We run parcel and supply warehouses for a national postal operator and will buy by open tender under a framework contract. Pickers now walk to the shelves. We want mobile robots that drive beneath a rack, lift it and bring it to the picker.

1. Volume: 2,000 robots a year.
2. Racks: 1.0 m square on four legs with 900 mm clear between them, and 280 mm clear beneath. A loaded rack weighs up to 600 kg. Its centre of gravity may be 1.1 m above the floor and 100 mm off centre.
3. Lift in under 4 s, with the rack's feet at least 30 mm clear of the floor.
4. Aisles are 1.1 m wide. The robot must change direction in them on the spot, also under a rack, which has no room to turn there.
5. Carry a full rack at 1.5 m/s and brake to a stop within 1.8 m. Floors are dry, dusty concrete (friction down to 0.4), with joints up to 3 mm high.
6. Run an 8-hour shift on one charge and recharge within 2 h at our docks. Their contacts stand 154 mm above the floor and carry 30 A.
7. Find its way by our printed codes: a 1.2 m grid on the floor and one beneath the middle of each rack.
8. People walk the aisles: ISO 3691-4 applies. A power failure must not drop a rack.
9. Empty mass at most 170 kg, the limit of our service lifts. Our fitters must be able to change the battery without dismantling the lifting gear.
10. Price: at most 15,000 euros each, delivered. Price carries most of the marks.
11. Bidders should have machining, sheet-metal, welding and electronics assembly in house or near by, and regular suppliers for castings, forgings, extrusions, tube work, mouldings, printed prototypes, coating and standard drives.

---

**What racks and aisles ask for**

A 1.0 m square rack measures 1.41 m across its corners, so it can't turn in a 1.1 m aisle. The body must turn beneath while the rack keeps its heading. That takes two drive wheels on the middle line and a turntable on the same axis.

The room beneath a rack is 280 mm. I set the lowered height at 255 mm and the stroke at 60 mm, which leaves the feet 255 + 60 − 280 = 35 mm up. Rack, lift frame, turntable and plate come to about 640 kg, or 6.3 kN to lift. For driving I reckon with 750 kg in all.

The body is 940 mm long and 664 mm wide over its bumpers. Arched ends and round corners keep its turning circle to 990 mm.

**Grip that grows with the rack**

Braking 750 kg at 0.75 m/s² takes 563 N. At a friction of 0.4 the drive wheels must then carry 1,410 N. Springs pressing that hard would lift an empty robot of 130 to 150 kg off its casters, or nearly so.

So each drive wheel shares a ductile-iron rocker with a front caster, and the body rests on the rocker's pivot, midway between them. The pivots lie 155 mm ahead of the axle and the rear casters 285 mm behind it. A centred load puts 285/440 of itself on the pivots and half of that, about a third, on the drive wheels. With the rack 100 mm aft they still carry about 1,700 N, which gives 680 N of grip. The rockers swing 2.7° each way, or 7 mm at the wheel, so drive wheel and front caster both follow the floor. Pivots and rear casters still carry a stiff body at four points, so on a twisted floor one of these loses load. How much grip a drive wheel then keeps has still to be worked out for the buyer's floors.

Each wheel has a 750 W servo with a 15:1 right-angle reducer: 33 N m rated, 200 rpm, 1.9 m/s on a 180 mm wheel. Both together push with 2 × 33 / 0.09 = 733 N. The wheel's middle lies only 4 mm outside the reducer's flange, which keeps its overhang on the output bearings short.

A high rack tips the body forward about the pivots. Once lifted, its centre of gravity is 1,135 mm up. The rack alone would then lift the rear casters at 9.81 × 155 / (1,135 − 95) = 1.5 m/s², and the robot's own weight raises this to about 1.8. With the rack 100 mm forward it is about 0.8. That sets the braking limit of 0.75 m/s².

**One crank lifts everything**

Four ball screws joined by a belt would lift evenly, but four screws, nuts and bearings cost too much at this price. A scissor with 300 mm arms, starting 130 mm high, needs 6.3 / tan 26° = 13 kN, and rests on its brake when raised.

I choose bell cranks on two cross shafts, joined by tie rods. Their 70 mm arms raise the frame through four links, and their 56 mm arms are pulled by one drive rod. The rod carries 6.3 × 70/56 = 7.9 kN, wherever the load lies on the plate. A crank of 24 mm radius needs 190 N m at mid-stroke; the 400 W servo with its 300:1 reducer is rated at 260 N m. Half a turn takes 3 s and runs from one dead centre to the other. At either end the load asks nothing of the motor. In between, a power failure leaves it to the motor's spring brake, which must hold 190 / 300 = 0.63 N m.

The reducer's bearings take 5 kN, too little for the rod. The crank therefore has its own ball bearing, rated at 25 kN static, 18 mm behind the rod. Its pin is of one piece with the disc.

Two aluminium girders on the deck carry the shafts, and the right one the gearmotor too, so the rods' forces close within them. Two hardened 25 mm posts guide the frame. The front one locates it; the rear bushing floats 2 mm lengthwise and holds only sideways, where the turning torque makes 300 N m / 244 mm = 1.2 kN at peak.

**Holding the rack's heading**

An evenly loaded rack has an inertia of 600 × (1² + 1²) / 12 = 100 kg m². A 200 W servo works through 25:1 and an 8:1 gear stage. Its 110 N m brings the rack to 90° a second in 1.4 s. A four-point slewing ring takes weight and tilt in one 25 mm high bearing; two separate bearings would cost height that I don't have. The ring's middle stays open for two cameras back to back, one reading the floor and the other the rack. No cable enters the plate.

**A base cast in one piece**

Welded steel needs no pattern, but a 6 mm floor alone would weigh 27 kg before its openings, against 9 kg in aluminium, and the many seats would still need machining after welding. At 2,000 a year a sand casting in A356 pays. It has a 6 mm floor, ribs with 1.5° of draft, and 3 mm of stock on the deck, so that all upper seats are cut in one holding. Three beams run from rim to rim and lead the lift's load to the pivots and rear casters.

The bell cranks, 8,000 a year, are forged in 42CrMo4 and shrunk on to their shafts over keys. Rods and links are cut from S355 plate and bored. Brackets are laser-cut sheet.

Thermoformed skins would have cheaper tools, but their tabs, hooks and screw feet would have to be glued on. I mould panels and covers in ABS and the fascias in tougher PC-ABS.

**People in the aisle**

A safety scanner looks out of a notch in the front brow, and a depth sensor watches below its plane. Contact edges wrap both ends, and each end has a stop button. Two channels bring the wheels to a controlled stop, then cut the drives and close the spring brakes. A bellows covers the gap that the lift opens round the turntable. Further out, the plate comes down to 23 mm above the rear cover and could crush a hand, so contact strips on the covers must stop the lift in time, which is to be tested. Their overtravel, their leads from covers that come off and their inputs in both stop channels have still to be worked out. So has their height: beneath the lowered plate the rear cover must rise 13 mm to clear its panel, which leaves 10 mm for a strip. Only a contact edge guards the rear, so longer runs are driven forwards. Even on short ones a rack stands 30 mm out beyond the edge and would strike first, so with a rack up the controller turns the body and drives forwards. It reverses only at 0.1 m/s or less, while a person who stands clear and watches the rear holds down the run key of a radio hand control. Letting go of the key or losing the link stops the robot. Hand controls are delivered with the robots.

**Battery and cables**

A 48 V, 30 Ah pack holds 1,440 Wh, a mean of 180 W over 8 h. At 18 A it refills in about 1.7 h. The charge contacts sit in the rear brow at the docks' height.

Wheel-motor leads hang in slack loops from rails beside the wheels, and the turn motor's lead loops between saddles on base and lift frame. Harnesses that run from side to side cross ahead of the battery, so its way out is clear.

**Assembly and service**

Posts and rear casters go on the base first, then the linkage, built on the bench with its girders. Lift drive, rockers, wheels and electrics follow. The lift frame is lowered on and its links are pinned from outside; skins, battery and plate come last.

To change the battery, the fitter turns the plate as needed to bare the screws beneath it, frees the bellows' tape, takes off the rear cover, panel, fascia and strap, lays the charge port's stand aside, raises the pack clear of the deck and draws it out rearwards. The plate stays on.

**Check against the brief**

The model below still lacks the contact strips and a hand release for the wheel brakes, so it can't go into production yet.

- Volume: processes are chosen for 2,000 a year.
- Room beneath the rack: met, 255 mm high under 280 mm, and 664 mm wide between legs 900 mm apart.
- Feet clear by 30 mm: met, 35 mm on a level floor.
- Lift under 4 s: 3 s at rated speed; starting and stopping ramps to be tested.
- Turning in 1.1 m: met, 990 mm, with the rack's heading held. The body sweeps 495 mm from the middle, and the legs' inner corners stand 450 × √2 = 636 mm out.
- Speed: met, 1.9 m/s available for 1.5.
- Stopping in 1.8 m: 1.5² / (2 × 0.75) = 1.5 m plus reaction, to be tested. With the rack 100 mm forward the margin against tipping is thin; beyond it the body settles on its rear buffers. The rack's centre of gravity is then still 143 mm behind the front casters' wheels and tips over them only at 9.81 × 143 / 1,135 = 1.2 m/s². Whether the buffers catch it safely in a hard stop is to be tested.
- Joints of 3 mm: missed from a standstill against the edge on dusty floor, where the front casters need about 1,070 N, the rear ones about 1,240 N, and grip gives 930 N. The robot then calls a person with a hand control to watch its rear, backs off 200 mm from the edge and takes a run: 750 kg at 0.3 m/s bring 34 J. With the rack 100 mm aft the rear casters carry 750 × 9.81 − 2 × 1,700 N = 4.0 kN, and raising them by 3 mm takes 12 J. Rolling over them is to be tested. Whether the buyer allows such calls must be asked; if not, the casters need larger wheels, and room for them.
- Shift and recharge: to be tested, once a shift's mean draw has been reckoned up against the pack's 180 W.
- Codes: met in layout; reading to be tested.
- ISO 3691-4: missed, as the plate can crush a hand on its way down; the rest is to be assessed. Dropping a rack: met at both ends of the stroke by the dead centres, with the closed brake to keep the crank from creeping off the upper one; between them the lift's brake holds it, to be tested.
- Mass: estimated at 130 kg, perhaps up to 150 kg; to be weighed.
- Battery change: met, though with the plate down the pack has only 4 mm of height to spare between deck and plate.
- Price: not costed. The single-crank lift, standard gearmotors, cast base and moulded skins serve it.

Two weak spots remain. Some small bosses of the base are fed through thin sections, so the first castings must be cut open. Releasing the wheel brakes needs power, so a dead robot must be hoisted by its eyebolt threads or fed from a hand charger. Beneath a rack it can't be hoisted, and a charger doesn't open the brakes if the controller has failed, so they need a hand release, which isn't in the model yet.

design.py (build123d, millimetres) builds the pieces and their assembly, and ends with product, the parts list, where each made piece names the folder of its shop programs. Its other words: bodies: what moves as one, the first standing still; joins: how the copies of a body hold; joints: a tree, each at 0 in the pose drawn; stops: copies that meet at the end of a range; loops: pins that close a linkage; couples: gears, screws, belts and cables; rolls: how it runs on the floor; order: each copy with the way it comes from, and how far; show: about six seconds of the product at work; along: threaded on before the wire is fixed; slings: cloth or cord fast to two bodies; carries: the load of its use; yearly: how many are made in a year; spec: the ratings, loads, sizes and flows of such a product; drives: what moves each axis; tools: tool points with their payload; harnesses: wires and cables with their ends, holds and runs, cut to length. Part 1 of 5:

FILE: design.py
"""Shelf-lifting mobile robot for 600 kg: x forward, y to its left, the origin on the floor between the drive wheels."""

from functools import cache
from math import asin, atan2, cos, degrees, hypot, pi, radians, sin, sqrt, tan

from build123d import *


LEFT, RIGHT, FRONT, REAR = 1, -1, 1, -1
BOTH = (1, -1)

# Body outline: straight sides and arched ends, at the foot of the panels
HALF_L, HALF_W, END_R, CORNER_R = 463, 325, 660, 105
END_X = HALF_L - END_R
CORNER_Y = HALF_W - CORNER_R
CORNER_X = END_X + sqrt((END_R - CORNER_R) ** 2 - CORNER_Y**2)
BASE_Z, FLOOR_Z, DECK_Z = 20, 26, 55
RIM_T, CAST_DRAFT = 8, 1.5

# Orange panels
WALL, DRAFT, GAP = 3.5, 2, 0.5
SHOULDER_Z, SHOULDER_INSET, SHOULDER_R = 186, 7, 10
BROW_Z, BROW_INSET = 194, 45
WINDOW_Y, WINDOW_Z, WINDOW_R = 296, 157, 12
DROP_Z, DROP_Y, DROP_TOP_Y = 126, 80, 112
NOTCH_X, NOTCH_Z, NOTCH_Y, NOTCH_SLOPE = 372, 170, 78, 35
TONGUE_X, TONGUE_Y = 446, 70
HEEL_Z, HEEL_Y = 80, 278
PORT_W, PORT_H, PORT_Z = 96, 28, 154
EYE_W, EYE_H, EYE_Z = 44, 20, 95
TAB_Z, TAB_W = 175, 22
SIDE_FIX, END_FIX = (170, 285), (390, 148)  # cover screws
TOE_XS, TOE_Y, TOE_T, TOE_H, TOE_SLOT, TOE_PLAY = {FRONT: (146,), REAR: (146, 290)}, HALF_W - 7, 2, 8, (12, 6), 0.2

# Black upper covers
COVER_L, COVER_W, COVER_R, COVER_Z, SPLIT = 430, 314, 85, TAB_Z + WALL, 3
COVER_SIDE_Z, COVER_TOP_Z, COVER_EDGE_R = 199, 216, 5
CROWN_L, CROWN_W, CROWN_R = 398, 297, 70
NOSE_X, NOSE_RAMP, NOSE_Z = 272, 20, 192
HUMP_R, HUMP_EDGE, COLLAR = 124, 8, 20
GUARD_X, GUARD_Y, GUARD_R, GUARD_GAP = 235, 212, 70, 3
WELL_D = 10
PLEATS, PLEAT_W, PLEAT_RISE, CREASE_W, CUFF_H = 7, 14, 1.6, 5, 6

# Fascias, lights, bumpers and arches
SKIN, FASCIA_INSET, FASCIA_LAP, FASCIA_END = 3, WALL + 0.2, 5, 57
FASCIA_FIX, FOOT_W, FOOT_DRAFT = [(423, 130), (390, 229)], 20, 0.6
HOOK_ANGLES, HOOK_T, HOOK_W, HOOK_DROP, HOOK_PLAY = (15, 20), 1.6, 10, 6, 0.3
STOP_ANGLE, STOP_Z, STOP_DEPTH, STOP_HOLE = 17.5, 112, 13, 22.5
BUTTON_ANGLES, BUTTON_Z, BUTTON_DEPTH, BUTTON_HOLE = (-19, -16), 117, 2, 16.4
RELEASE_ANGLE = 23  # the brake release button
DISPLAY_ANGLE, DISPLAY_Z, DISPLAY_DEPTH, DISPLAY_W, DISPLAY_H = -17, 110, 7, 84, 54
LENS_X, LENS_Y, LENS_Z, LENS_T = 170, 240, 76, 4.2
LENS_FOOT_X, LENS_FOOT_W, LENS_FOOT_T, LIGHT_BOARD_Z, LIGHT_FIX_INSET, LIGHT_FIX_ANGLE = 250, 26, 2.5, 60, 17, 24
BUMPER_X, BUMPER_OUT, BUMPER_Z0, BUMPER_Z1 = 280, 7, 21, 47
BUMPER_LEAD, BUMPER_LEAD_HOLE = (190, 38), 10
ARCH_IN, ARCH_OUT, ARCH_FOOT_Z = 103, 114, 34
ARCH_LINER, ARCH_LIP, ARCH_SEAT, ARCH_FIX = 41, 20, 2, (98.5, 44)

# Drive wheels
WHEEL_R, WHEEL_W, WHEEL_Y, TREAD_T = 90, 40, 282, 8
AXLE_Z, HUB_R = WHEEL_R, WHEEL_R - TREAD_T
HUB_RIM_T, HUB_WEB, HUB_BORE, HUB_SEAT_D = 8, (16, 26), 14, 76
TREAD_LIP, TREAD_KEY_D, TREAD_KEY_PCD = (3, 5), 10, 169
FLANGE_D, FLANGE_PCD, FLANGE_PILOT = 63, 50, 3  # ISO 9409-1-50-7-M6
CAP_T, CAP_R, DISH_R, DISH_FLOOR_R, DISH_DEPTH, CAP_PCD = 2.5, 81, 38, 30, 4, 26
BADGE_L, BADGE_W, BADGE_AT, BADGE_T, BADGE_PEGS = 40, 19, 59, 2, 22

# Load plate
PLATE_L, PLATE_W, PLATE_END_R, PLATE_CORNER_R = 425, 300, 600, 110
PLATE_Z, PLATE_T, MAT_T = 239, 12, 4
RECESS_D, OPENING_L, OPENING_W, OPENING_R = 272, 128, 164, 8
LABEL_X, LABEL_L, LABEL_W = -320, 84, 140
FUNNEL_DEPTH, FUNNEL_SLOPE, FUNNEL_T, FUNNEL_LIP = 42, 22, 2, 5
LENS_HOLE, PANE_D, PANE_T = 80, 88, 2

# Fits and fastenings
CLEAR = {3: 3.4, 4: 4.5, 5: 5.5, 6: 6.6, 8: 9, 12: 13.5}
PITCH = {3: 0.5, 4: 0.7, 5: 0.8, 6: 1, 8: 1.25, 12: 1.75}
STOCK, RUN, PRESS, SHRINK_FIT, END_PLAY = 3, 0.04, 0.04, 0.06, 0.3
PIN_D, PIN_HEAD_D, PIN_HEAD_T, PIN_END = 20, 26, 2, 3
GROOVE_D, GROOVE_W, CLIP_T = 19, 1.3, 1.2  # DIN 471, 20 x 1.2
BUSH_D, BUSH_FLANGE_D, BUSH_FLANGE_T = 23, 30, 1.5
SLEEVE_BORE, SLEEVE_D, SLEEVE_L, SLEEVE_SEAT = 8.4, 11, 12, 6.5  # dowel sleeves round M8 screws
SLEEVE_SLOT = (12, SLEEVE_D + RUN)  # a girder or cheek has one round seat; its other sleeves stand in lengthwise slots
DIAMOND_D, DIAMOND_W, DIAMOND_HEAD = 6, 5.6, 7.5  # the dowel for the 6 H7 hole of an ISO 9409-1 flange
DIAMOND_SHANK_D, DIAMOND_SHANK, DIAMOND_PRESS = 5, 9, 0.01  # m6 in a reamed hole

# Rockers and casters
# The body stands on the two pivots and the rear casters. Each pivot lies midway between wheel and front swivel, so the drive wheels carry a third of the weight.
# With a rack the controller keeps to 1.5 m/s and brakes at 0.75 m/s2; 600 kg, centred 1.1 m high, lifts the rear casters at 1.8 m/s2.
PIVOT_X, PIVOT_Z, ROCKER_SWING = 155, 95, 2.7
ROCKER_Y, ROCKER_T, ROCKER_STEP, ROCKER_HUB_D, ROCKER_HUB_L = 260, 18, 2, 40, 32
ROCKER_PAD_L, ROCKER_PAD_T, ROCKER_SOLE, ROCKER_TOP = 94, 18, 66, 126
BUFFER_XS, BUFFER_D, BUFFER_H = (-122, 350), 30, 10
CHEEK_T, CHEEK_H, CHEEK_R, CHEEK_FIX, CHEEK_END, CHEEK_PLAY = 15, 16, 17, (-26, 26), 9, 0.25
FRONT_CASTER_X, REAR_CASTER_X, CASTER_Y, CASTER_H, CASTER_WELL = 310, -285, 200, 88, 128
CASTER_PLATE, CASTER_PLATE_T, CASTER_FIX = 90, 5, 36
CASTER_WHEEL_D, CASTER_WIDTH, CASTER_TRAIL = 65, 56, 18
SEAT_SPAN, SEAT_W, SEAT_TOP_T, SEAT_T, SEAT_L, SEAT_FIX = 124, 96, 12, 8, 180, (80, 32)

# Gearmotors: (flange, motor, brake, encoder lengths)
DRIVE_SERVO, LIFT_SERVO, TURN_SERVO = (80, 90, 35, 25), (60, 75, 35, 25), (60, 55, 35, 25)
OUTLET_AT, OUTLET_ALONG, OUTLET_W, OUTLET_H = 13, 0.6, 18, 13
DRIVE_TILT, DRIVE_BOX, DRIVE_BOX_W, DRIVE_NECK, DRIVE_OFFSET = 8, 90, 100, 72, 60
DRIVE_PILOT, DRIVE_PCD = 72, 100
LIFT_FLANGE, LIFT_BODY_D, LIFT_BODY_L, LIFT_PILOT, LIFT_PCD = 110, 100, 85, 90, 125
CRANK_FLANGE_D, CRANK_PCD = 80, 63  # ISO 9409-1-63-7-M6
TURN_FLANGE, TURN_DROP, TURN_NECK, TURN_PILOT, TURN_PCD, TURN_SHAFT_D = 62, 70, 42, 50, 70, 16
TURN_KEY, TURN_KEY_OUT = 5, 2  # DIN 6885, 5 x 5

# Lift linkage
STROKE, LIFT_ARM, TIE_ARM, LINK_L, DRIVE_ROD_L = 60, 70, 56, 125, 105
FRAME_PIN_X, SHAFT_AHEAD, SHAFT_Z = 135, 67, 80
ARM_Y, ARM_T, ARM_W, ARM_HUB_R, ARM_HUB_L, ARM_FACED = 106, 20, 38, 27, 42, 36
EYE_R, ROD_T, ROD_W, FORK_R, FORK_GAP, FORK_CHEEK, FORK_ROOT, FORK_SCREW_L = 18, 15, 22, 20, 17, 10, 28, 10
FORGE_DRAFT, FORGE_STOCK, FORGE_R = 5, 1.5, 3
SHAFT_BAR, SHAFT_D, SHAFT_END_D, SHAFT_BUSH_D, SHAFT_BUSH_L, SHAFT_BUSH_FLANGE = 36, 35, 30, 39, 26, (47, 2)
KEY_W, KEY_H, KEY_L, KEY_SUNK = 8, 7, 36, 4  # DIN 6885, 8 x 7
GIRDER_T, GIRDER_H, GIRDER_FIX, GIRDER_END, GIRDER_SINK, GIRDER_R = 25, 54, (-138, -30, 76, 156, 240), 12, (14, 14), 7.5
GIRDER_TOE_X, GIRDER_TOE_H, CRANK_D, HOUSING_Y = 378, 16, 86, 96
BEARING_BORE, BEARING_D, BEARING_W, BEARING_RING, HOUSING_T, HOUSING_R = 80, 100, 15, 3.5, 29, 9  # ball bearing 3816
POST_X, POST_D, POST_FOOT_D, POST_SHOULDER_Z, POST_TOP, POST_SPIGOT, REST_T = 122, 25, 36, 102, 226, 20, 4
GUIDE_D, GUIDE_L, GUIDE_FLANGE, GUIDE_FLANGE_T, GUIDE_PCD, GUIDE_PLAY = 40, 59, 48, 8, 51, 0.06  # plain bearing with the sizes of LMKP25
GUIDE_FLOAT, KEEPER_L, KEEPER_W, KEEPER_T, KEEPER_FIX, KEEPER_PLAY = 2, 54, 78, 3, (18, 31), 0.1
SENSOR_D, SENSOR_L, SENSOR_GAP, SENSOR_PLATE_T = 8, 45, 1, 3

# Lift frame and turntable
FRAME_X0, FRAME_X1, FRAME_Y, FRAME_R, FRAME_BORE = -230, 200, 175, 50, 166
FRAME_Z, FRAME_TOP, FRAME_RIB_Z, TURN_PAD_Z, LUG_T, LUG_GAP = 196, 206, 184, 193, 16, 19
LUG_OUT, PIN_KNOB, PIN_TAPER, PIN_SCREW_Y, PIN_SCREW_D, PIN_SCREW_L, PIN_WAIST = 170, 3, 4, 162, 6, 20, (17, 6.3)
RING_Z, RING_H, RING_STEP, RING_BORE, RING_RACE, RING_PCDS = 204, 21, 4, 280, 336, (302, 370)
MODULE, RING_TEETH, PINION_TEETH, PINION_W, BACKLASH, PINION_ANGLE = 2.5, 160, 20, 20, 0.12, 210
ADAPTER_D, ADAPTER_T, PLATE_PCD, HOME_R, HOME_ANGLE = 394, 10, 240, 125, 215
PLATE_SINK, PLATE_DOWEL_ANGLES, PLATE_DOWEL_IN = (15, 5), (10, 170), 10  # the dowels let adapter and plate go on one way only
PLATE_DOWEL_D = 8  # ISO 2338
PLATE_DOWEL_SLOT = (10, PLATE_DOWEL_D + RUN)  # the front dowel locates adapter and plate; the rear one clocks them, in slots that point at the front one
GUARD_Z0, GUARD_Z1, GUARD_T, GUARD_DRAFT, GUARD_FIX = 200, 236.5, 2.5, 1.5, (168, 158)

# Sheet brackets: (span over the legs, height, foot, width, thickness)
BRIDGE, SCANNER_STAND, PORT_STAND = (108, 72, 23, 70, 2), (88, 66, 23, 68, 2), (88, 77, 24, 32, 3)
FOOT_FIX, FLOOR_WINDOW = 14, (90, 96)
RAIL_X, RAIL_Y0, RAIL_Y1, RAIL_T, RAIL_POST, RAIL_EAR_X, FINGER_Y, FINGER_W, SPACER_L = 205, 243, 278, 3, (198, 292), 136, 181, 48, 120
COMB_Y, COMB_T, COMB_H, COMB_FOOT, COMB_LANES, COMB_PITCH, COMB_TIE_Y, COMB_FIX = 116, 2, 132, 18, 4, 11, 106, (10, 80)
TRAY_X0, TRAY_X1, TRAY_Y0, TRAY_Y1, TRAY_T = -352, -186, 148, 282, 2

# Electrics
BATTERY_X, BATTERY_Z, BATTERY_L, BATTERY_W, BATTERY_H = -331, 28, 162, 246, 160
HANDLE_X, HANDLE_L, HANDLE_W, HANDLE_T, HANDLE_H, HANDLE_DISH = 42, 120, 18, 5, 20, 12
STRAP_W, STRAP_EAR_W, STRAP_T, STRAP_Y, PILLAR_L = 25, 37, 3, 134, 130
PAD_Y, PAD_L, PAD_W, PAD_R, PAD_T, PAD_SQUEEZE = 85, 140, 32, 8, 6, 2
RESISTOR_X, RESISTOR_Y, RESISTOR_L, RESISTOR_W, RESISTOR_H = 26, 132, 112, 40, 20
DRIVER_X, DRIVER_Y, DRIVER_L, DRIVER_W, DRIVER_H = -122, 206, 120, 84, 42
CONTROLLER_X, CONTROLLER_L, CONTROLLER_W, CONTROLLER_H = -247, 116, 128, 24
BOARD_L, BOARD_W, BOARD_T, STANDOFF_H, EAR_T, EAR_IN = 160, 128, 1.6, 10, 4, 6
CAMERA_W, CAMERA_H, CAMERA_FIX = 62, 34, (22, 38)
SCANNER_X, SCANNER_W, SCANNER_H, SCANNER_D, SCANNER_FIX, SCANNER_BAY = 402, 80, 95, 74, 26, 84
EYE_X, EYE_FIX, EYE_POST_L = 443, 35, 25
PORT_X, PORT_FIX, SPEAKER_X, SPEAKER_FIX, SOCKET_H = -433, 24, -330, 28, 8
PORT_BACK, TIE_POSTS, TIE_POST_L = 10, [(262, 57), (262, 115)], 70


def slope(angle):
    return tan(radians(angle))


def polar(r, angle, centre=(0, 0)):
    return centre[0] + r * cos(radians(angle)), centre[1] + r * sin(radians(angle))


def circle_of(pcd, count, start=0, centre=(0, 0)):
    return [polar(pcd / 2, start + 360 * k / count, centre) for k in range(count)]


def four(dx, dy, centre=(0, 0)):
    return [(centre[0] + a * dx, centre[1] + b * dy) for a in BOTH for b in BOTH]


def both_sides(points):
    return [(x, side * y) for side in BOTH for x, y in points]


LIGHT_FIX = [(LENS_FOOT_X + 14, HALF_W - LIGHT_FIX_INSET), polar(CORNER_R - LIGHT_FIX_INSET, LIGHT_FIX_ANGLE, (CORNER_X, CORNER_Y))]
CAP_FIX = circle_of(CAP_PCD, 3, 90)
TREAD_KEYS = circle_of(TREAD_KEY_PCD, 12, 15)
BADGE_FIX = [(0, -BADGE_AT + k * BADGE_PEGS / 2) for k in BOTH]

# Places that follow from the sizes
PANEL_LEAN = degrees(atan2(SHOULDER_INSET, SHOULDER_Z - DECK_Z))
ARM_SWING = degrees(asin(STROKE / 2 / LIFT_ARM))
CRANK_R = TIE_ARM * sin(radians(ARM_SWING))
SHAFT_XS = [end * FRAME_PIN_X + SHAFT_AHEAD for end in BOTH]
LIFT_TIPS = [polar(LIFT_ARM, 180 + ARM_SWING, (x, SHAFT_Z)) for x in SHAFT_XS]
TIE_TIPS = [polar(TIE_ARM, 90 + ARM_SWING, (x, SHAFT_Z)) for x in SHAFT_XS]
CRANK_X, CRANK_Z = SHAFT_XS[0] + DRIVE_ROD_L, TIE_TIPS[0][1]
LINK_LEAN = degrees(asin((LIFT_TIPS[0][0] - FRAME_PIN_X) / LINK_L))
FRAME_PIN_Z = LIFT_TIPS[0][1] + LINK_L * cos(radians(LINK_LEAN))
ARM_OUT = ARM_Y + ARM_T
LINK_Y, TIE_Y = ARM_OUT + PIN_HEAD_T + ROD_T / 2, ARM_Y - PIN_HEAD_T - ROD_T / 2
JOURNAL = PIN_HEAD_T + ROD_T + END_PLAY
GIRDER_Y = ARM_Y - END_PLAY / 2 - SHAFT_BUSH_FLANGE[1] - GIRDER_T / 2
GIRDER_IN, FORK_OUT, KEY_Y = GIRDER_Y - GIRDER_T / 2, LINK_Y + FORK_GAP / 2 + FORK_CHEEK, ARM_Y + ARM_HUB_L / 2
LUGS = [(LINK_Y - LUG_GAP / 2 - LUG_T, LINK_Y - LUG_GAP / 2), (LINK_Y + LUG_GAP / 2, LUG_OUT)]
LUG_GRIP = LUG_OUT - LUGS[0][0]
CHEEK_YS = [ROCKER_Y + ROCKER_HUB_L / 2 - k * (ROCKER_HUB_L / 2 + BUSH_FLANGE_T + CHEEK_PLAY + CHEEK_T / 2) for k in BOTH]
PIVOT_GRIP = CHEEK_YS[1] - CHEEK_YS[0] + CHEEK_T
GUIDE_Z = POST_SHOULDER_Z + REST_T + GUIDE_L - GUIDE_FLANGE_T
KEEPER_Z = GUIDE_Z - GUIDE_FLANGE_T - KEEPER_PLAY
PINION_AT = polar(MODULE * (RING_TEETH + PINION_TEETH) / 2, PINION_ANGLE)
HOME_AT = polar(HOME_R, HOME_ANGLE)
GEAR_Z, ADAPTER_Z, PLATE_TOP = RING_Z + RING_STEP, PLATE_Z - ADAPTER_T, PLATE_Z + PLATE_T
TRAY_Z = CASTER_H + SEAT_TOP_T
TRAY_TOP, TRAY_X, TRAY_Y = TRAY_Z + TRAY_T, (TRAY_X0 + TRAY_X1) / 2, (TRAY_Y0 + TRAY_Y1) / 2
BOARD_Z, PAD_Z, PADS = TRAY_Z + STANDOFF_H, BATTERY_Z - PAD_T + PAD_SQUEEZE, both_sides([(BATTERY_X, PAD_Y)])
BATTERY_BAY = BATTERY_L / 2 + 3
STRAP_Z, COMB_X = DECK_Z + PILLAR_L, BATTERY_X + BATTERY_BAY
CASTER_SPOTS = [(x, side * CASTER_Y) for x in (FRONT_CASTER_X, REAR_CASTER_X) for side in BOTH]
BRIDGE_TOP, STAND_TOP, PORT_TOP, EYE_FOOT = (DECK_Z + h for h in (BRIDGE[1], SCANNER_STAND[1], PORT_STAND[1], EYE_POST_L))

# Hole patterns
FLANGE_DOWEL, *FLANGE_FIX = circle_of(FLANGE_PCD, 8)
CRANK_SPARE, *CRANK_FIX = circle_of(CRANK_PCD, 8)
CRANK_DOWEL = CRANK_FIX.pop(3)
DRIVE_FIX, LIFT_FIX, TURN_FIX = (circle_of(pcd, 4, 45) for pcd in (DRIVE_PCD, LIFT_PCD, TURN_PCD))
INNER_FIX, OUTER_FIX, PLATE_FIX = (circle_of(pcd, 8, 22.5) for pcd in (*RING_PCDS, PLATE_PCD))
PLATE_DOWELS = [polar(RING_PCDS[1] / 2, angle) for angle in PLATE_DOWEL_ANGLES]
POSTS = [(end * POST_X, 0) for end in BOTH]
FRAME_CLAMPS = four(188, 55)
GUARD_HOLES = four(*GUARD_FIX)
PIN_SCREW_HOLES = four(FRAME_PIN_X, PIN_SCREW_Y)
GUIDE_HOLES, KEEPER_HOLES = circle_of(GUIDE_PCD, 4, 45, POSTS[0]), four(*KEEPER_FIX, POSTS[1])
TURN_HOLES = circle_of(TURN_PCD, 4, 45, PINION_AT)
ROCKER_HOLES = circle_of(DRIVE_PCD, 4, 45 + DRIVE_TILT, (0, AXLE_Z))
GIRDER_HOLES, GIRDER_TOE = both_sides([(x, GIRDER_Y) for x in GIRDER_FIX]), (GIRDER_TOE_X, -GIRDER_Y)
GIRDER_SLEEVES = {LEFT: [GIRDER_FIX[0], GIRDER_FIX[-1]], RIGHT: [GIRDER_FIX[0], GIRDER_FIX[-1], GIRDER_TOE_X]}  # the foremost has the round seat
CHEEK_HOLES = both_sides([(PIVOT_X + dx, y) for y in CHEEK_YS for dx in CHEEK_FIX])
SLEEVES = [(x, side * GIRDER_Y) for side in BOTH for x in GIRDER_SLEEVES[side]] + CHEEK_HOLES
SEAT_HOLES = both_sides(four(*SEAT_FIX, (REAR_CASTER_X, CASTER_Y)))
BUFFER_HOLES = both_sides([(x, ROCKER_Y + ROCKER_T / 2) for x in BUFFER_XS])
RAIL_HOLES, END_HOLES, FASCIA_HOLES = four(*RAIL_POST), four(*END_FIX), [p for foot in FASCIA_FIX for p in four(*foot)]
BRIDGE_HOLES = four(18, BRIDGE[0] / 2 + FOOT_FIX)
STAND_HOLES = four(20, SCANNER_STAND[0] / 2 + FOOT_FIX, (SCANNER_X, 0))
PORT_HOLES = four(9, PORT_STAND[0] / 2 + FOOT_FIX, (PORT_X, 0))
STRAP_HOLES = both_sides([(BATTERY_X, STRAP_Y)])
EYEBOLT_HOLES = both_sides([(412, GIRDER_Y), (-220, 307)])  # DIN 580 M8, to hoist or tow the robot
TOE_SLOTS = both_sides([(end * x, TOE_Y) for end in BOTH for x in TOE_XS[end]])
RESISTOR_FIX = [(k * (RESISTOR_L / 2 - EAR_IN), 0) for k in BOTH]
RESISTOR_HOLES = both_sides([(RESISTOR_X + x, RESISTOR_Y) for x, _ in RESISTOR_FIX])
COMB_HOLES, EYE_POSTS = both_sides([(COMB_X + COMB_FIX[0], COMB_FIX[1])]), both_sides([(EYE_X, EYE_FIX)])
DRIVER_FIX = [(k * (DRIVER_L / 2 - EAR_IN), 0) for k in BOTH]
DRIVER_HOLES = both_sides([(DRIVER_X + x, DRIVER_Y) for x, _ in DRIVER_FIX])
CAMERA_HOLES = [(k * CAMERA_FIX[0], k * CAMERA_FIX[1]) for k in BOTH]
SENSOR_PLATE_FIX = [(k * 24, DECK_Z + 7 - SHAFT_Z) for k in BOTH]
TRAY_FIX = four(50, 18)
BOARD_FIX = four(BOARD_L / 2 - EAR_IN, BOARD_W / 2 - EAR_IN) + [(0, 0)]
CONTROLLER_FIX = four(CONTROLLER_L / 2 - EAR_IN, CONTROLLER_W / 2 - EAR_IN)
CONTROLLER_HOLES = [(CONTROLLER_X + x, y - TRAY_Y) for x, y in CONTROLLER_FIX]
SPEAKER_HOLES = [(SPEAKER_X, -TRAY_Y - 12 + k * SPEAKER_FIX) for k in BOTH]
SADDLES = [(PINION_AT[0] - OUTLET_AT, -10), (PINION_AT[0] + OUTLET_AT, 25)]
FRAME_SADDLES, FRAME_SADDLE_Z = [(PINION_AT[0] - OUTLET_AT, 10), (PINION_AT[0], -8)], 168
BASE_THREADS = {
    8: GIRDER_HOLES + [GIRDER_TOE] + CHEEK_HOLES + SEAT_HOLES + EYEBOLT_HOLES,
    6: BUFFER_HOLES + STRAP_HOLES,
    5: RAIL_HOLES + END_HOLES + FASCIA_HOLES + BRIDGE_HOLES + STAND_HOLES + PORT_HOLES,
    4: DRIVER_HOLES + RESISTOR_HOLES + SADDLES + TIE_POSTS + COMB_HOLES + EYE_POSTS,
    3: both_sides(LIGHT_FIX),
}
TAP_DEPTH = {3: 10, 4: 12, 5: 16, 6: 16, 8: 26, 12: 24}


CUT, KEEP, FAR = Mode.SUBTRACT, Mode.INTERSECT, 600
ALONG_Y = Plane(origin=(0, 0, 0), x_dir=(0, 0, 1), z_dir=(0, 1, 0))


def slab(x0, x1, y0, y1, z0, z1, mode=Mode.ADD):
    """A block between these faces."""
    with Locations(((x0 + x1) / 2, (y0 + y1) / 2, (z0 + z1) / 2)):
        Box(abs(x1 - x0), abs(y1 - y0), abs(z1 - z0), mode=mode)


def rounds(d, z0, z1, points=((0, 0),), plane=Plane.XY, mode=Mode.ADD):
    """Cylinders square to the plane, one at each point."""
    with Locations(plane.offset((z0 + z1) / 2)), Locations(*points):
        Cylinder(d / 2, abs(z1 - z0), mode=mode)


def holes(d, z0, z1, points=((0, 0),), plane=Plane.XY):
    rounds(d, z0, z1, points, plane, CUT)


def outline(corners, radius=0):
    """A face through the corners, all rounded by radius."""
    face = Face(Wire.make_polygon([(*c, 0) for c in corners]))
    face = face if face.normal_at().Z > 0 else Face(Wire.make_polygon([(*c, 0) for c in corners[::-1]]))
    return face.fillet_2d(radius, face.vertices()) if radius else face


def oblong(x0, x1, y0, y1, radius=0):
    return outline([(x0, y0), (x1, y0), (x1, y1), (x0, y1)], radius)


def centred(length, width, radius=0):
    return oblong(-length / 2, length / 2, -width / 2, width / 2, radius)


def prism(face, z0, z1, plane=Plane.XY, taper=0, mode=Mode.ADD):
    """The face extruded from z0 to z1 over the plane, narrowing by taper."""
    extrude(plane.offset(z0) * face, z1 - z0, taper=taper, mode=mode)


def turned(section, points=((0, 0),), plane=Plane.XY, mode=Mode.ADD):
    """The section (r, z) revolved about the plane's normal at each point."""
    solid = Solid.revolve(Plane.XZ * (section if isinstance(section, Face) else outline(section)), 360, Axis.Z)
    add([plane * Pos(*p) * solid for p in points], mode=mode)


def bores(d, z0, z1, points=((0, 0),), plane=Plane.XY, lead=0.5):
    """Through bores with a lead-in at z1."""
    r, way = d / 2, 1 if z1 > z0 else -1
    turned([(0, z0), (r, z0), (r, z1 - way * lead), (r + lead, z1), (0, z1)], points, plane, CUT)


def slots(size, z0, z1, points, plane=Plane.XY, lead=0.5):
    """Slots along x with a lead-in at z1."""
    with BuildSketch() as sketch, Locations(*points):
        SlotOverall(*size)
    for face in sketch.faces():
        prism(face, z0, z1, plane, mode=CUT)
        prism(face, z1 - (lead if z1 > z0 else -lead), z1, plane, -45, CUT)


def bosses(d, z0, z1, points=((0, 0),), draft=DRAFT, plane=Plane.XY, mode=Mode.ADD):
    """Drafted bosses that rise from z0 and are d across at z1."""
    turned([(0, z0), (d / 2 + abs(z1 - z0) * slope(draft), z0), (d / 2, z1), (0, z1)], points, plane, mode)


def tapped(d, z, points=((0, 0),), plane=Plane.XY, way=-1, depth=None):
    """Blind tapped holes from the face at z; the drill goes three pitches deeper than the thread."""
    end = z + way * (depth or TAP_DEPTH[d])
    floor, core = end + way * 3 * PITCH[d], (d - PITCH[d]) / 2
    turned([(0, z), (d / 2, z), (d / 2, end), (core, end), (core, floor), (0, floor + way * core * slope(20))], points, plane, CUT)


def countersunk(d, z, points, plane=Plane.XY):
    """Through holes for ISO 10642 heads, flush with the face at z."""
    head, r = 1.12 * d, CLEAR[d] / 2
    turned([(0, 0), (r, 0), (r, z - head + r), (head, z), (0, z)], points, plane, CUT)


# ---------------------------------------------------------------- Skin


@cache
def plan(inset=0, half_l=HALF_L, half_w=HALF_W, corner=CORNER_R, end_r=None):
    """The outline seen from above, drawn in by inset."""
    end_r = end_r or half_l - END_X
    end_x, corner_y = half_l - end_r, half_w - corner
    angle = degrees(asin(corner_y / (end_r - corner)))
    side = (polar(end_r - corner, angle, (end_x, 0))[0], half_w - inset)
    blend = polar(end_r - inset, angle, (end_x, 0))
    with BuildSketch() as sketch:
        with BuildLine():
            for k in BOTH:
                Line((-k * side[0], -k * side[1]), (k * side[0], -k * side[1]))
                RadiusArc((k * side[0], -k * side[1]), (k * blend[0], -k * blend[1]), inset - corner)
                RadiusArc((k * blend[0], -k * blend[1]), (k * blend[0], k * blend[1]), inset - end_r)
                RadiusArc((k * blend[0], k * blend[1]), (k * side[0], k * side[1]), inset - corner)
        make_face()
    return sketch.face()


def cover_plan(inset):
    return plan(inset, COVER_L, COVER_W, COVER_R)


def guard_plan(inset):
    return centred(2 * (GUARD_X - inset), 2 * (GUARD_Y - inset), GUARD_R - inset)


def lean(z):
    """How far the panels have leaned in at this height."""
    return SHOULDER_INSET * (z - DECK_Z) / (SHOULDER_Z - DECK_Z)


@cache
def hull(wall=0):
    """The body inside the orange panels' outer face, or wall beneath it."""
    with BuildPart() as body:
        loft([Pos(Z=BASE_Z) * plan(wall + lean(BASE_Z)), Pos(Z=SHOULDER_Z - wall) * plan(wall + lean(SHOULDER_Z - wall)), Pos(Z=BROW_Z - wall) * plan(BROW_INSET + wall)], ruled=True)
        fillet(body.edges().filter_by_position(Axis.Z, SHOULDER_Z - wall - 0.1, SHOULDER_Z - wall + 0.1), SHOULDER_R - wall)
    return body.part


def cut_notch(wall):
    """The scanner's hollow in the front brow and cover."""
    rise, foot = COVER_TOP_Z - NOTCH_Z, NOTCH_Y + wall * slope(NOTCH_SLOPE / 2)
    flare, back = foot + rise / slope(NOTCH_SLOPE), NOTCH_X - wall
    loft([Pos(Z=NOTCH_Z - wall) * oblong(back, FAR, -foot, foot), Pos(Z=COVER_TOP_Z - wall) * oblong(back - rise * slope(5), FAR, -flare, flare)], ruled=True, mode=CUT)


def cut_scanner_bay(wall):
    """The cover's notch, with a round bay in its back for the scanner's head."""
    cut_notch(wall)
    bosses(SCANNER_BAY + 2 * wall, COVER_TOP_Z, NOTCH_Z - wall, [(SCANNER_X, 0)], mode=CUT)


def fascia_window(end):
    """The fascia's opening (y, z), with the brow dropping into its middle."""
    half = [(DROP_Y, DROP_Z), (DROP_TOP_Y, WINDOW_Z), (WINDOW_Y - 3, WINDOW_Z)]
    half += [(WINDOW_Y + 3, 0)] if end == FRONT else [(WINDOW_Y - 3, HEEL_Z + 10), (HEEL_Y, HEEL_Z - 4), (HEEL_Y, 0)]
    return outline(half + [(-y, z) for y, z in half[::-1]], WINDOW_R)


def port_window():
    return Pos(0, PORT_Z) * centred(PORT_W, PORT_H, 5)


@cache
def panel_openings(end):
    """What is open toward the panel's foot: fascia window, wheel arches and light slots."""
    with BuildPart() as openings:
        prism(fascia_window(end), CORNER_X, FAR, Plane.YZ)
        rounds(2 * ARCH_OUT + GAP, -FAR, FAR, [(AXLE_Z, 0)], ALONG_Y)
        prism(outline([(-ARCH_OUT, 0), (ARCH_OUT + 3, 0), (ARCH_OUT, AXLE_Z + 5), (-ARCH_OUT, AXLE_Z + 5)]), -FAR, FAR, Plane.XZ)
        if end == FRONT:
            for side in BOTH:
                prism(outline([(LENS_X - 8, 0), (FAR, 0), (FAR, LENS_Z), (LENS_X, LENS_Z)]), side * LENS_Y, side * FAR, Plane.XZ)
    return openings.part


@cache
def panel_body(end, wall):
    with BuildPart() as body:
        add(hull(wall))
        if end == FRONT:
            cut_notch(wall)
    return body.part


def tab_faces(reach):
    """The screw tabs of a panel, as far out as reach beyond the cover."""
    tabs = []
    for side in BOTH:
        tabs.append(oblong(SIDE_FIX[0] - TAB_W / 2, SIDE_FIX[0] + TAB_W / 2, side * (SIDE_FIX[1] - 9), side * FAR, 6))
        tabs.append(oblong(END_FIX[0] - 9, FAR, side * END_FIX[1] - TAB_W / 2, side * END_FIX[1] + TAB_W / 2, 6))
    return [(tab & cover_plan(-reach)).face() for tab in tabs]


COVER_FIX = both_sides([SIDE_FIX, END_FIX])


@cache
def fascia_hook():
    """A rib under the brow that reaches down behind the fascia's upper edge, so that the fascia stands a blow on its stop button."""
    top = WINDOW_Z + FASCIA_LAP
    back = END_R - FASCIA_INSET - SKIN - lean(top) - HOOK_PLAY
    with BuildPart() as hook:
        prism(oblong(back - HOOK_W, END_R, -HOOK_T / 2, HOOK_T / 2), top - HOOK_DROP, BROW_Z, taper=-FOOT_DRAFT)
        prism(oblong(back, END_R + HOOK_W, -HOOK_W, HOOK_W), top + HOOK_PLAY, top - 2 * HOOK_DROP, taper=-6, mode=CUT)
    return hook.part


@cache
def panel_toe():
    """A rib down the flank that goes on below the panel's foot into a slot of the base."""
    inner, outer = (TOE_Y - k * (TOE_SLOT[1] / 2 - TOE_PLAY) for k in BOTH)
    with BuildPart() as toe:
        prism(oblong(-TOE_T / 2, TOE_T / 2, inner, HALF_W), DECK_Z - TOE_H, COVER_Z + 1, taper=-FOOT_DRAFT)
        prism(oblong(-TAB_W, TAB_W, outer, FAR), DECK_Z, BASE_Z, taper=-DRAFT, mode=CUT)
    return toe.part


def panel(end):
    with BuildPart() as shell:
        add(panel_body(end, 0))
        add(panel_body(end, WALL), mode=CUT)
        slab(0, FAR, -FAR, FAR, DECK_Z, FAR, KEEP)
        with BuildPart(mode=Mode.PRIVATE) as tabs:
            for tab in tab_faces(GAP + 2.5):
                prism(tab, COVER_Z, TAB_Z, taper=DRAFT)
                prism(tab, COVER_Z, BROW_Z, taper=-1)
            add([Pos(X=END_X) * Rot(Z=side * angle) * fascia_hook() for angle in HOOK_ANGLES for side in BOTH])
            add([place * panel_toe() for x in TOE_XS[end] for place in (Pos(X=x), Pos(X=x) * Rot(Z=180))])
            add(hull(WALL / 2), mode=KEEP)
        add(tabs.part)
        prism(cover_plan(-GAP), COVER_Z, COVER_TOP_Z, taper=-1, mode=CUT)
        if end == FRONT:
            prism(oblong(NOTCH_X - 20, TONGUE_X + GAP, -TONGUE_Y - GAP, TONGUE_Y + GAP, 10), NOTCH_Z - WALL - 1, COVER_TOP_Z, mode=CUT)
            prism((cover_plan(-GAP - 0.3) & centred(2 * FAR, 2 * DROP_TOP_Y + 16)).face(), WINDOW_Z, COVER_TOP_Z, mode=CUT)
        add(panel_openings(end), mode=CUT)
        if end == REAR:
            prism(port_window(), TONGUE_X, HALF_L, Plane.YZ, taper=-DRAFT, mode=CUT)
        holes(5.5, TAB_Z, COVER_Z, COVER_FIX)
    return shell.part


@cache
def make_front_panel():
    return panel(FRONT)


@cache
def make_rear_panel():
    return panel(REAR)


@cache
def cover_body(end, wall):
    """The body inside an upper cover's outer face, or wall beneath it."""
    foot, side = Pos(Z=WINDOW_Z) * cover_plan(wall - 0.6), Pos(Z=COVER_SIDE_Z - wall * (1 if end == FRONT else 0.4)) * cover_plan(wall + 0.7)
    with BuildPart() as body:
        if end == FRONT:
            loft([foot, side], ruled=True)
            ramp = [(NOSE_X - NOSE_RAMP, 2 * COVER_SIDE_Z - NOSE_Z), (NOSE_X + NOSE_RAMP, NOSE_Z), (FAR, NOSE_Z), (FAR, FAR)]
            prism(Pos(0, -wall) * outline(ramp), -FAR, FAR, Plane.XZ, mode=CUT)
            rim = [e for e in body.edges() if e.bounding_box().min.Z > COVER_Z and (abs(e.center().Y) > 1 or abs(e.center().X) > NOTCH_X)]
            if wall:
                chamfer(rim, 1)
            else:
                fillet(rim, COVER_EDGE_R)
            r, y, edge = HUMP_R - wall, COVER_W - 1.2 - wall, HUMP_EDGE - 0.6 * wall
            turned([(0, -y), (r - edge, -y), (r, edge - y), (r, y - edge), (r - edge, y), (0, y)], [(0, AXLE_Z)], Plane.XZ)
            prism(guard_plan(0.4 * wall - GUARD_GAP - COLLAR), COVER_TOP_Z - wall, NOSE_Z - wall - 2, taper=-45)
            cut_scanner_bay(wall)
        else:
            loft([foot, side, Pos(Z=COVER_TOP_Z - wall) * plan(0.4 * wall, CROWN_L, CROWN_W, CROWN_R)], ruled=True)
            fillet([e for e in body.edges() if e.bounding_box().size.Z < 0.1 and e.center().Z > COVER_Z], COVER_EDGE_R + 3 - wall)
        bosses(WELL_D + 1.6 * wall, COVER_TOP_Z + 1, COVER_Z + WALL - wall, COVER_FIX, mode=CUT)
    return body.part


@cache
def cover_underside(end):
    """What lies beneath a cover's lower edge; the scanner's pocket dips into it."""
    with BuildPart() as below:
        slab(-FAR, FAR, -FAR, FAR, -FAR, COVER_Z)
        if end == FRONT:
            with BuildPart(mode=Mode.PRIVATE) as rest:
                add(below.part)
                cut_scanner_bay(WALL + 0.5)
            add(rest.part, mode=Mode.REPLACE)
        for side in BOTH:
            rounds(2 * (ARCH_OUT + GAP), side * (HALF_W - ARCH_LIP - 6), side * FAR, [(0, AXLE_Z)], Plane.XZ)
    return below.part


def cover(end):
    with BuildPart() as shell:
        add(cover_body(end, 0))
        add(cover_body(end, WALL), mode=CUT)
        slab(SPLIT, FAR, -FAR, FAR, WINDOW_Z + 1, FAR, KEEP)
        add(cover_underside(end), mode=CUT)
        prism(guard_plan(-GUARD_GAP), COVER_Z, FAR, mode=CUT)
        if end == FRONT:
            prism(oblong(SCANNER_X, TONGUE_X, -TONGUE_Y, TONGUE_Y, 10 - GAP), NOTCH_Z - WALL, NOTCH_Z)
            holes(SCANNER_D + 3, WINDOW_Z, COVER_Z, [(SCANNER_X, 0)])
        holes(5.5, TAB_Z, COVER_Z + WALL, COVER_FIX)
    return shell.part


@cache
def make_front_cover():
    return cover(FRONT)


@cache
def make_rear_cover():
    return cover(REAR)


def seat(angle, z, depth):
    """The flat floor of a pocket in a fascia, facing out."""
    x, y = polar(END_R - FASCIA_INSET - lean(z) - depth, angle, (END_X, 0))
    return Plane(origin=(x, y, z), x_dir=(*polar(1, angle + 90), 0), z_dir=(*polar(1, angle), 0))


STOP_SEAT = seat(STOP_ANGLE, STOP_Z, STOP_DEPTH)
BUTTON_SEATS = {FRONT: [seat(angle, BUTTON_Z, BUTTON_DEPTH) for angle in BUTTON_ANGLES], REAR: [seat(RELEASE_ANGLE, STOP_Z, BUTTON_DEPTH)]}
DISPLAY_SEAT = seat(DISPLAY_ANGLE, DISPLAY_Z, DISPLAY_DEPTH)


@cache
def fascia_body(end, wall):
    """The body behind a fascia's outer face, or wall behind it, with the pockets of its controls."""
    with BuildPart() as body:
        prism(plan(FASCIA_INSET + wall + lean(0)), 0, FAR / 2, taper=PANEL_LEAN)
        bosses(50 + 1.2 * wall, STOP_DEPTH + 5, -wall, draft=28, plane=STOP_SEAT, mode=CUT)
        for place in BUTTON_SEATS[end]:
            bosses(23 + 0.8 * wall, BUTTON_DEPTH + 1, -wall, draft=40, plane=place, mode=CUT)
        if end == REAR:
            prism(centred(DISPLAY_W + 14 + wall, DISPLAY_H + 14 + wall, 6), -wall, DISPLAY_DEPTH + 4, DISPLAY_SEAT, taper=-30, mode=CUT)
    return body.part


def fascia_span():
    """The fascia ends square to its face, behind the panel's corners."""
    half = [(CORNER_X, CORNER_Y), polar(2 * CORNER_R, FASCIA_END, (CORNER_X, CORNER_Y)), (FAR, FAR)]
    return outline(half + [(x, -y) for x, y in half[::-1]])


def fascia(end):
    with BuildPart() as shell:
        add(fascia_body(end, 0))
        add(fascia_body(end, SKIN), mode=CUT)
        prism(fascia_span(), DECK_Z, WINDOW_Z + FASCIA_LAP, mode=KEEP)
        prism(oblong(FASCIA_LAP - DROP_Y, DROP_Y - FASCIA_LAP, DROP_Z + FASCIA_LAP, FAR, 6), CORNER_X, FAR, Plane.YZ, mode=CUT)
        for x, y in both_sides(FASCIA_FIX):
            with BuildPart():
                prism(oblong(y - FOOT_W / 2, y + FOOT_W / 2, DECK_Z, DECK_Z + SKIN + 28 * slope(FOOT_DRAFT)), x + 33, x - 7, Plane.YZ, FOOT_DRAFT)
                prism(plan(FASCIA_INSET + SKIN / 2), BASE_Z, LENS_Z, mode=KEEP)
            prism(oblong(x - 20, x + 3, y - 2.75, y + 2.75, 2.5), DECK_Z, DECK_Z + SKIN, mode=CUT)
        holes(STOP_HOLE, CORNER_X, FAR, [(STOP_SEAT.offset(-SKIN / 2).origin.Y, STOP_Z)], Plane.YZ)
        holes(BUTTON_HOLE, CORNER_X, FAR, [(place.offset(-SKIN / 2).origin.Y, place.origin.Z) for place in BUTTON_SEATS[end]], Plane.YZ)
        if end == FRONT:
            for side in BOTH:
                slab(CORNER_X, FAR, side * (LENS_Y - GAP), side * FAR, 0, LENS_Z, CUT)
            prism(Pos(0, EYE_Z) * centred(EYE_W, EYE_H, 5), TONGUE_X, HALF_L, Plane.YZ, mode=CUT)
        else:
            prism(Pos(DISPLAY_SEAT.offset(-SKIN / 2).origin.Y, DISPLAY_Z) * centred(DISPLAY_W * cos(radians(DISPLAY_ANGLE)) + 1.2, DISPLAY_H + 0.4, 1), CORNER_X, FAR, Plane.YZ, mode=CUT)
    return shell.part


@cache
def make_front_fascia():
    return fascia(FRONT)


@cache
def make_rear_fascia():
    return fascia(REAR)


@cache
def make_left_lens():
    top = LENS_Z - 0.3
    with BuildPart() as lens:
        loft([Pos(Z=DECK_Z) * plan(), Pos(Z=top) * plan(lean(top))], ruled=True)
        prism(plan(LENS_T), DECK_Z + LENS_FOOT_T, LENS_Z, taper=-1, mode=CUT)
        prism(plan(LENS_FOOT_W), DECK_Z, LENS_Z, mode=CUT)
        slab(0, LENS_FOOT_X, 0, HALF_W - LENS_T, DECK_Z, DECK_Z + LENS_FOOT_T, CUT)
        prism(outline([(LENS_X - 8 + GAP, 0), (FAR, 0), (FAR, LENS_Z), (LENS_X + GAP, LENS_Z)]), -FAR, 0, Plane.XZ, mode=KEEP)
        prism(oblong(0, FAR, LENS_Y, FAR), DECK_Z, LENS_Z, taper=8, mode=KEEP)
        bosses(8, DECK_Z + LENS_FOOT_T, LIGHT_BOARD_Z, LIGHT_FIX)
        holes(3.4, DECK_Z, LIGHT_BOARD_Z, LIGHT_FIX)
    return lens.part


def mirrored(part, about=Plane.XZ):
    with BuildPart() as other:
        add(part)
        mirror(about=about, mode=Mode.REPLACE)
    return other.part


@cache
def make_right_lens():
    return mirrored(make_left_lens())


def rim_inset(z):
    """How far the base's drafted rim lies inside the outline at this height."""
    return (z - BASE_Z) * slope(CAST_DRAFT)


def arch_feet():
    """What the arch gives up (y, z), so that only its face goes on down into its seat in the base's rim."""
    top, foot = DECK_Z + GAP - AXLE_Z, ARCH_FOOT_Z - AXLE_Z
    return outline([(top + FAR * slope(DRAFT), -FAR), (top, -ARCH_SEAT - rim_inset(DECK_Z + GAP)), (foot, -ARCH_SEAT - rim_inset(ARCH_FOOT_Z)), (foot, 1), (-FAR, 1), (-FAR, -FAR)])

@cache
def make_wheel_arch():
    """About the axle, z outward from the side of the body."""
    liner, lip, draft = ARCH_LINER, ARCH_LIP, slope(1)
    with BuildPart() as arch:
        section = outline([(ARCH_IN + liner * draft, 0), (ARCH_OUT - lip * draft, 0), (ARCH_OUT, -lip), (ARCH_OUT - 2.5, -lip), (ARCH_OUT - SKIN, -SKIN), (ARCH_IN + SKIN + 0.3, -SKIN), (ARCH_IN + 2.5, -liner), (ARCH_IN, -liner)])
        turned(section.fillet_2d(2.5, section.vertices().group_by(Axis.Y)[-1]))
        prism(arch_feet(), -FAR, FAR, Plane.YZ, mode=CUT)
        holes(4.5, -SKIN, 0, [(k * ARCH_FIX[0], ARCH_FIX[1] - AXLE_Z) for k in BOTH])
    return arch.part


BUMPER_LEAD_X = END_X + sqrt((END_R - rim_inset(BUMPER_LEAD[1])) ** 2 - BUMPER_LEAD[0] ** 2)


@cache
def make_bumper():
    middle = (BUMPER_Z0 + BUMPER_Z1) / 2
    with BuildPart() as edge:
        for z0, z1 in ((BUMPER_Z0, middle + 1), (middle - 1, BUMPER_Z1)):
            with BuildPart() as bead:
                prism(plan(-BUMPER_OUT), z0, z1)
                fillet(bead.edges().filter_by(Plane.XY), 6)
        prism(plan(), BASE_Z, DECK_Z, taper=CAST_DRAFT, mode=CUT)
        prism(outline([(BUMPER_X - 10, HALF_W - 12), (BUMPER_X + 30, HALF_W + 20), (FAR, FAR), (FAR, -FAR), (BUMPER_X + 30, -HALF_W - 20), (BUMPER_X - 10, 12 - HALF_W)]), 0, DECK_Z, mode=KEEP)
        rounds(BUMPER_LEAD_HOLE - GAP, BUMPER_LEAD_X - 2 * RIM_T, BUMPER_LEAD_X + 3, [BUMPER_LEAD], Plane.YZ)
    return edge.part


@cache
def hub_rim():
    """The body inside the tread. A rebate at each edge holds the tread sideways, and notches drive it."""
    depth, width = TREAD_LIP
    with BuildPart() as rim:
        rounds(2 * (HUB_R - depth), 0, WHEEL_W)
        rounds(2 * HUB_R, width, WHEEL_W - width)
        holes(TREAD_KEY_D, WHEEL_W / 2, WHEEL_W, TREAD_KEYS)
    return rim.part


@cache
def make_tread():
    """Thermoplastic polyurethane, moulded onto the primed hub. Wheel pieces lie about the axle, z outward from the wheel's inner face."""
    with BuildPart() as tread:
        edge = WHEEL_R - WHEEL_W / 2 * slope(1)
        section = outline([(0, 0), (edge, 0), (WHEEL_R, WHEEL_W / 2), (edge, WHEEL_W), (0, WHEEL_W)])
        turned(section.fillet_2d(4, section.vertices().group_by(Axis.X)[1]))
        add(hub_rim(), mode=CUT)
    return tread.part


CAP_FACE = HALF_W - WHEEL_Y


@cache
def make_wheel_cap():
    face, dish, web = CAP_FACE, CAP_FACE - DISH_DEPTH, HUB_WEB[1]
    with BuildPart() as cap:
        turned([(0, dish), (DISH_FLOOR_R, dish), (DISH_R, face), (CAP_R - 4, face), (CAP_R, face - 1.5), (CAP_R, WHEEL_W), (CAP_R - 3, WHEEL_W), (CAP_R - 5, face - CAP_T), (DISH_R + 0.6, face - CAP_T), (DISH_FLOOR_R + 0.6, dish - CAP_T), (0, dish - CAP_T)])
        bosses(12.4, dish - CAP_T, web, CAP_FIX)
        bosses(8.4, dish, web + CAP_T, CAP_FIX, mode=CUT)
        holes(4.5, web, dish, CAP_FIX)
        holes(3, WHEEL_W, face, BADGE_FIX)
    return cap.part


@cache
def make_cap_tab():
    with BuildPart() as tab:
        with BuildSketch():
            SlotOverall(BADGE_L, BADGE_W, rotation=90)
        extrude(amount=BADGE_T, taper=3)
        fillet(tab.edges().group_by(Axis.Z)[-1], 1)
        rounds(2.9, -CAP_T, 0, [(0, k * BADGE_PEGS / 2) for k in BOTH])
    return tab.part


def plate_plan(inset=0):
    return plan(inset, PLATE_L, PLATE_W, PLATE_CORNER_R, PLATE_END_R)


@cache
def make_grip_mat():
    with BuildPart() as mat:
        with BuildSketch():
            add(plate_plan(1))
            Circle(RECESS_D / 2, mode=CUT)
            with Locations((LABEL_X, 0)):
                RectangleRounded(LABEL_L, LABEL_W, 4, mode=CUT)
        extrude(amount=MAT_T)
    return mat.part


@cache
def funnel_room(wall):
    with BuildPart() as room:
        inset = (FUNNEL_T - wall) / cos(radians(FUNNEL_SLOPE)) + 0.3 - 5 * slope(FUNNEL_SLOPE)
        top, foot = (centred(OPENING_L - 2 * i, OPENING_W - 2 * i, OPENING_R + wall) for i in (inset, inset + (FUNNEL_DEPTH + 5 - FUNNEL_T + wall) * slope(FUNNEL_SLOPE)))
        loft([Pos(Z=FUNNEL_T - wall - FUNNEL_DEPTH) * foot, Pos(Z=5) * top], ruled=True)
    return room.part


@cache
def make_camera_funnel():
    """Lines the plate's opening; z = 0 is the plate's top."""
    with BuildPart() as funnel:
        add(funnel_room(FUNNEL_T))
        split(bisect_by=Plane.XY, keep=Keep.BOTTOM)
        prism(centred(OPENING_L + 2 * FUNNEL_LIP, OPENING_W + 2 * FUNNEL_LIP, OPENING_R + FUNNEL_LIP), 0, FUNNEL_T - 0.5, taper=3)
        add(funnel_room(0), mode=CUT)
        holes(LENS_HOLE, -FUNNEL_DEPTH, 0)
    return funnel.part


def make_camera_pane():
    with BuildPart() as pane:
        rounds(PANE_D, 0, PANE_T)
    return pane.part


# ---------------------------------------------------------------- Chassis

RIB_T, MAIN_RIB_T, BEAM_T, MAIN_BEAM_T, KEEL_Y, BAY_Y, WELL_Y, ROOT_R = 6, 8, 15, 24, 59, 154, 130, 2.5
WHEEL_WELL_X, WHEEL_WELL_Y = WHEEL_R, ROCKER_Y - 4
FRONT_BEAM_X, MIDDLE_BEAM_X, INNER_BEAM_X, POST_BEAM_X, REAR_BEAM_X = 230, 105, 76, -114, -210
MIDDLE_BEAM_T, SILL_Y, SILL_T, STUB_T = 22, 304, 28, 12
BUFFER_RIB_Y, BUFFER_RIB_T, BUFFER_WEB_ANGLE = 277, 18, 40  # the rib carries the front buffer's boss, and feeds it from the front beam as the casting freezes
REAR_SEAT_BOSSES = [(REAR_CASTER_X - SEAT_FIX[0], CASTER_Y + k * SEAT_FIX[1]) for k in (-1, 1)]
RIBS = [  # the left half: from, to, thickness
    *[((REAR_BEAM_X, y), (x, y), BEAM_T) for x, y in ((GIRDER_TOE_X, KEEL_Y), EYEBOLT_HOLES[0])],
    ((REAR_BEAM_X, BAY_Y), (FRONT_BEAM_X, BAY_Y), RIB_T),
    (EYEBOLT_HOLES[0], (HALF_L, GIRDER_Y), MAIN_RIB_T),
    (EYE_POSTS[0], (HALF_L, EYE_FIX), BEAM_T),
    ((REAR_BEAM_X, WELL_Y), (-HALF_L, WELL_Y), RIB_T),
    ((MIDDLE_BEAM_X, CHEEK_YS[0]), (FRONT_BEAM_X, CHEEK_YS[0]), BEAM_T),
    ((MIDDLE_BEAM_X + MIDDLE_BEAM_T / 2, SILL_Y), (FRONT_BEAM_X - MAIN_BEAM_T / 2, SILL_Y), SILL_T),
    ((-ARCH_FIX[0], WHEEL_WELL_Y - 6), (-ARCH_FIX[0], HALF_W), MAIN_RIB_T + 1),
    *[((DRIVER_X + x, BAY_Y), (DRIVER_X + x, DRIVER_Y + DRIVER_W / 2 - EAR_IN), RIB_T) for x, _ in DRIVER_FIX],
    ((BUFFER_XS[0], BAY_Y), (BUFFER_XS[0], HALF_W), RIB_T),
    ((FRONT_BEAM_X, BUFFER_RIB_Y), (BUFFER_XS[1], BUFFER_RIB_Y), BUFFER_RIB_T),
    *[(boss, polar(20, way, boss), STUB_T) for boss, way in zip(LIGHT_FIX, (90, LIGHT_FIX_ANGLE))],
    (PORT_HOLES[0], (-HALF_L, PORT_HOLES[0][1]), 16),
    *[((x, RAIL_POST[1]), (x, HALF_W), TOE_SLOT[0] + 6) for x, y in TOE_SLOTS if y > 0 > x],
    ((REAR_CASTER_X - SEAT_FIX[0], WELL_Y), (REAR_CASTER_X - SEAT_FIX[0], HALF_W), RIB_T),
    *[(boss, (boss[0], y), 22) for boss, y in ((SEAT_HOLES[1], BAY_Y), (EYEBOLT_HOLES[1], HALF_W))],
    ((-TOE_XS[REAR][-1], TOE_Y), (REAR_BEAM_X, TOE_Y), BEAM_T),  # thickens the rim, to feed the rearmost toe's rib
    (*REAR_SEAT_BOSSES, BEAM_T),  # this and the next feed the corner's bosses from the riser on the inner one
    (REAR_SEAT_BOSSES[1], (-FASCIA_FIX[1][0], FASCIA_FIX[1][1]), STUB_T),
]
FEED_WAYS = [  # webs that feed the small bosses far from a riser
    (BUFFER_HOLES[1], polar(CORNER_R, BUFFER_WEB_ANGLE, (CORNER_X, CORNER_Y))),
    (LIGHT_FIX[1], FASCIA_FIX[1]),
    (EYEBOLT_HOLES[0], FASCIA_FIX[0], END_FIX),
    ((GIRDER_TOE_X, KEEL_Y), (HALF_L, KEEL_Y)),
    (BUFFER_HOLES[0], (-ARCH_FIX[0], BUFFER_HOLES[0][1])),
    *[((x, BAY_Y), (x, y)) for x, y in RESISTOR_HOLES[:2]],
]
RIBS += [(a, b, MAIN_RIB_T) for way in FEED_WAYS for a, b in zip(way, way[1:])]
CROSS_RIBS = [  # x, half length, thickness; three beams run straight from rim to rim and take the lift's load to the pivots and rear casters
    (FRONT_BEAM_X, HALF_W, MAIN_BEAM_T),
    (MIDDLE_BEAM_X, HALF_W, MIDDLE_BEAM_T),
    (REAR_BEAM_X, HALF_W, BEAM_T),
    *[(BATTERY_X + end * (BATTERY_BAY + t / 2), WELL_Y, t) for end, t in ((FRONT, RIB_T), (REAR, BEAM_T))],
    (POST_BEAM_X, GIRDER_Y, BEAM_T),
    *[(end * INNER_BEAM_X, GIRDER_Y, MAIN_RIB_T) for end in BOTH],
    (GIRDER_TOE_X, GIRDER_Y, BEAM_T),
]
SPINES = [(INNER_BEAM_X, FRONT_BEAM_X), (-INNER_BEAM_X, REAR_BEAM_X)]  # along the middle, through the guide posts' bosses
POST_SEAT_Z = DECK_Z - POST_SPIGOT - GAP
RELIEF_L, RELIEF_W, RELIEF_H, RELIEF_IN = 46, 14, 8, 3  # in the middle beam's edge, where the front bell cranks and their links swing past
RELIEFS = both_sides([(MIDDLE_BEAM_X + (MIDDLE_BEAM_T + RELIEF_W) / 2 - RELIEF_IN, (ARM_Y + LINK_Y + ROD_T / 2) / 2)])


def rib(start, end, thickness):
    height = DECK_Z + STOCK - FLOOR_Z
    root, length = thickness + 2 * height * slope(CAST_DRAFT), hypot(end[0] - start[0], end[1] - start[1])
    with BuildPart() as wall:
        with BuildSketch(Plane.XY.offset(FLOOR_Z)), Locations(((start[0] + end[0]) / 2, (start[1] + end[1]) / 2)):
            SlotCenterToCenter(length, root, rotation=degrees(atan2(end[1] - start[1], end[0] - start[0])))
        extrude(amount=height, taper=CAST_DRAFT)
    return wall.part
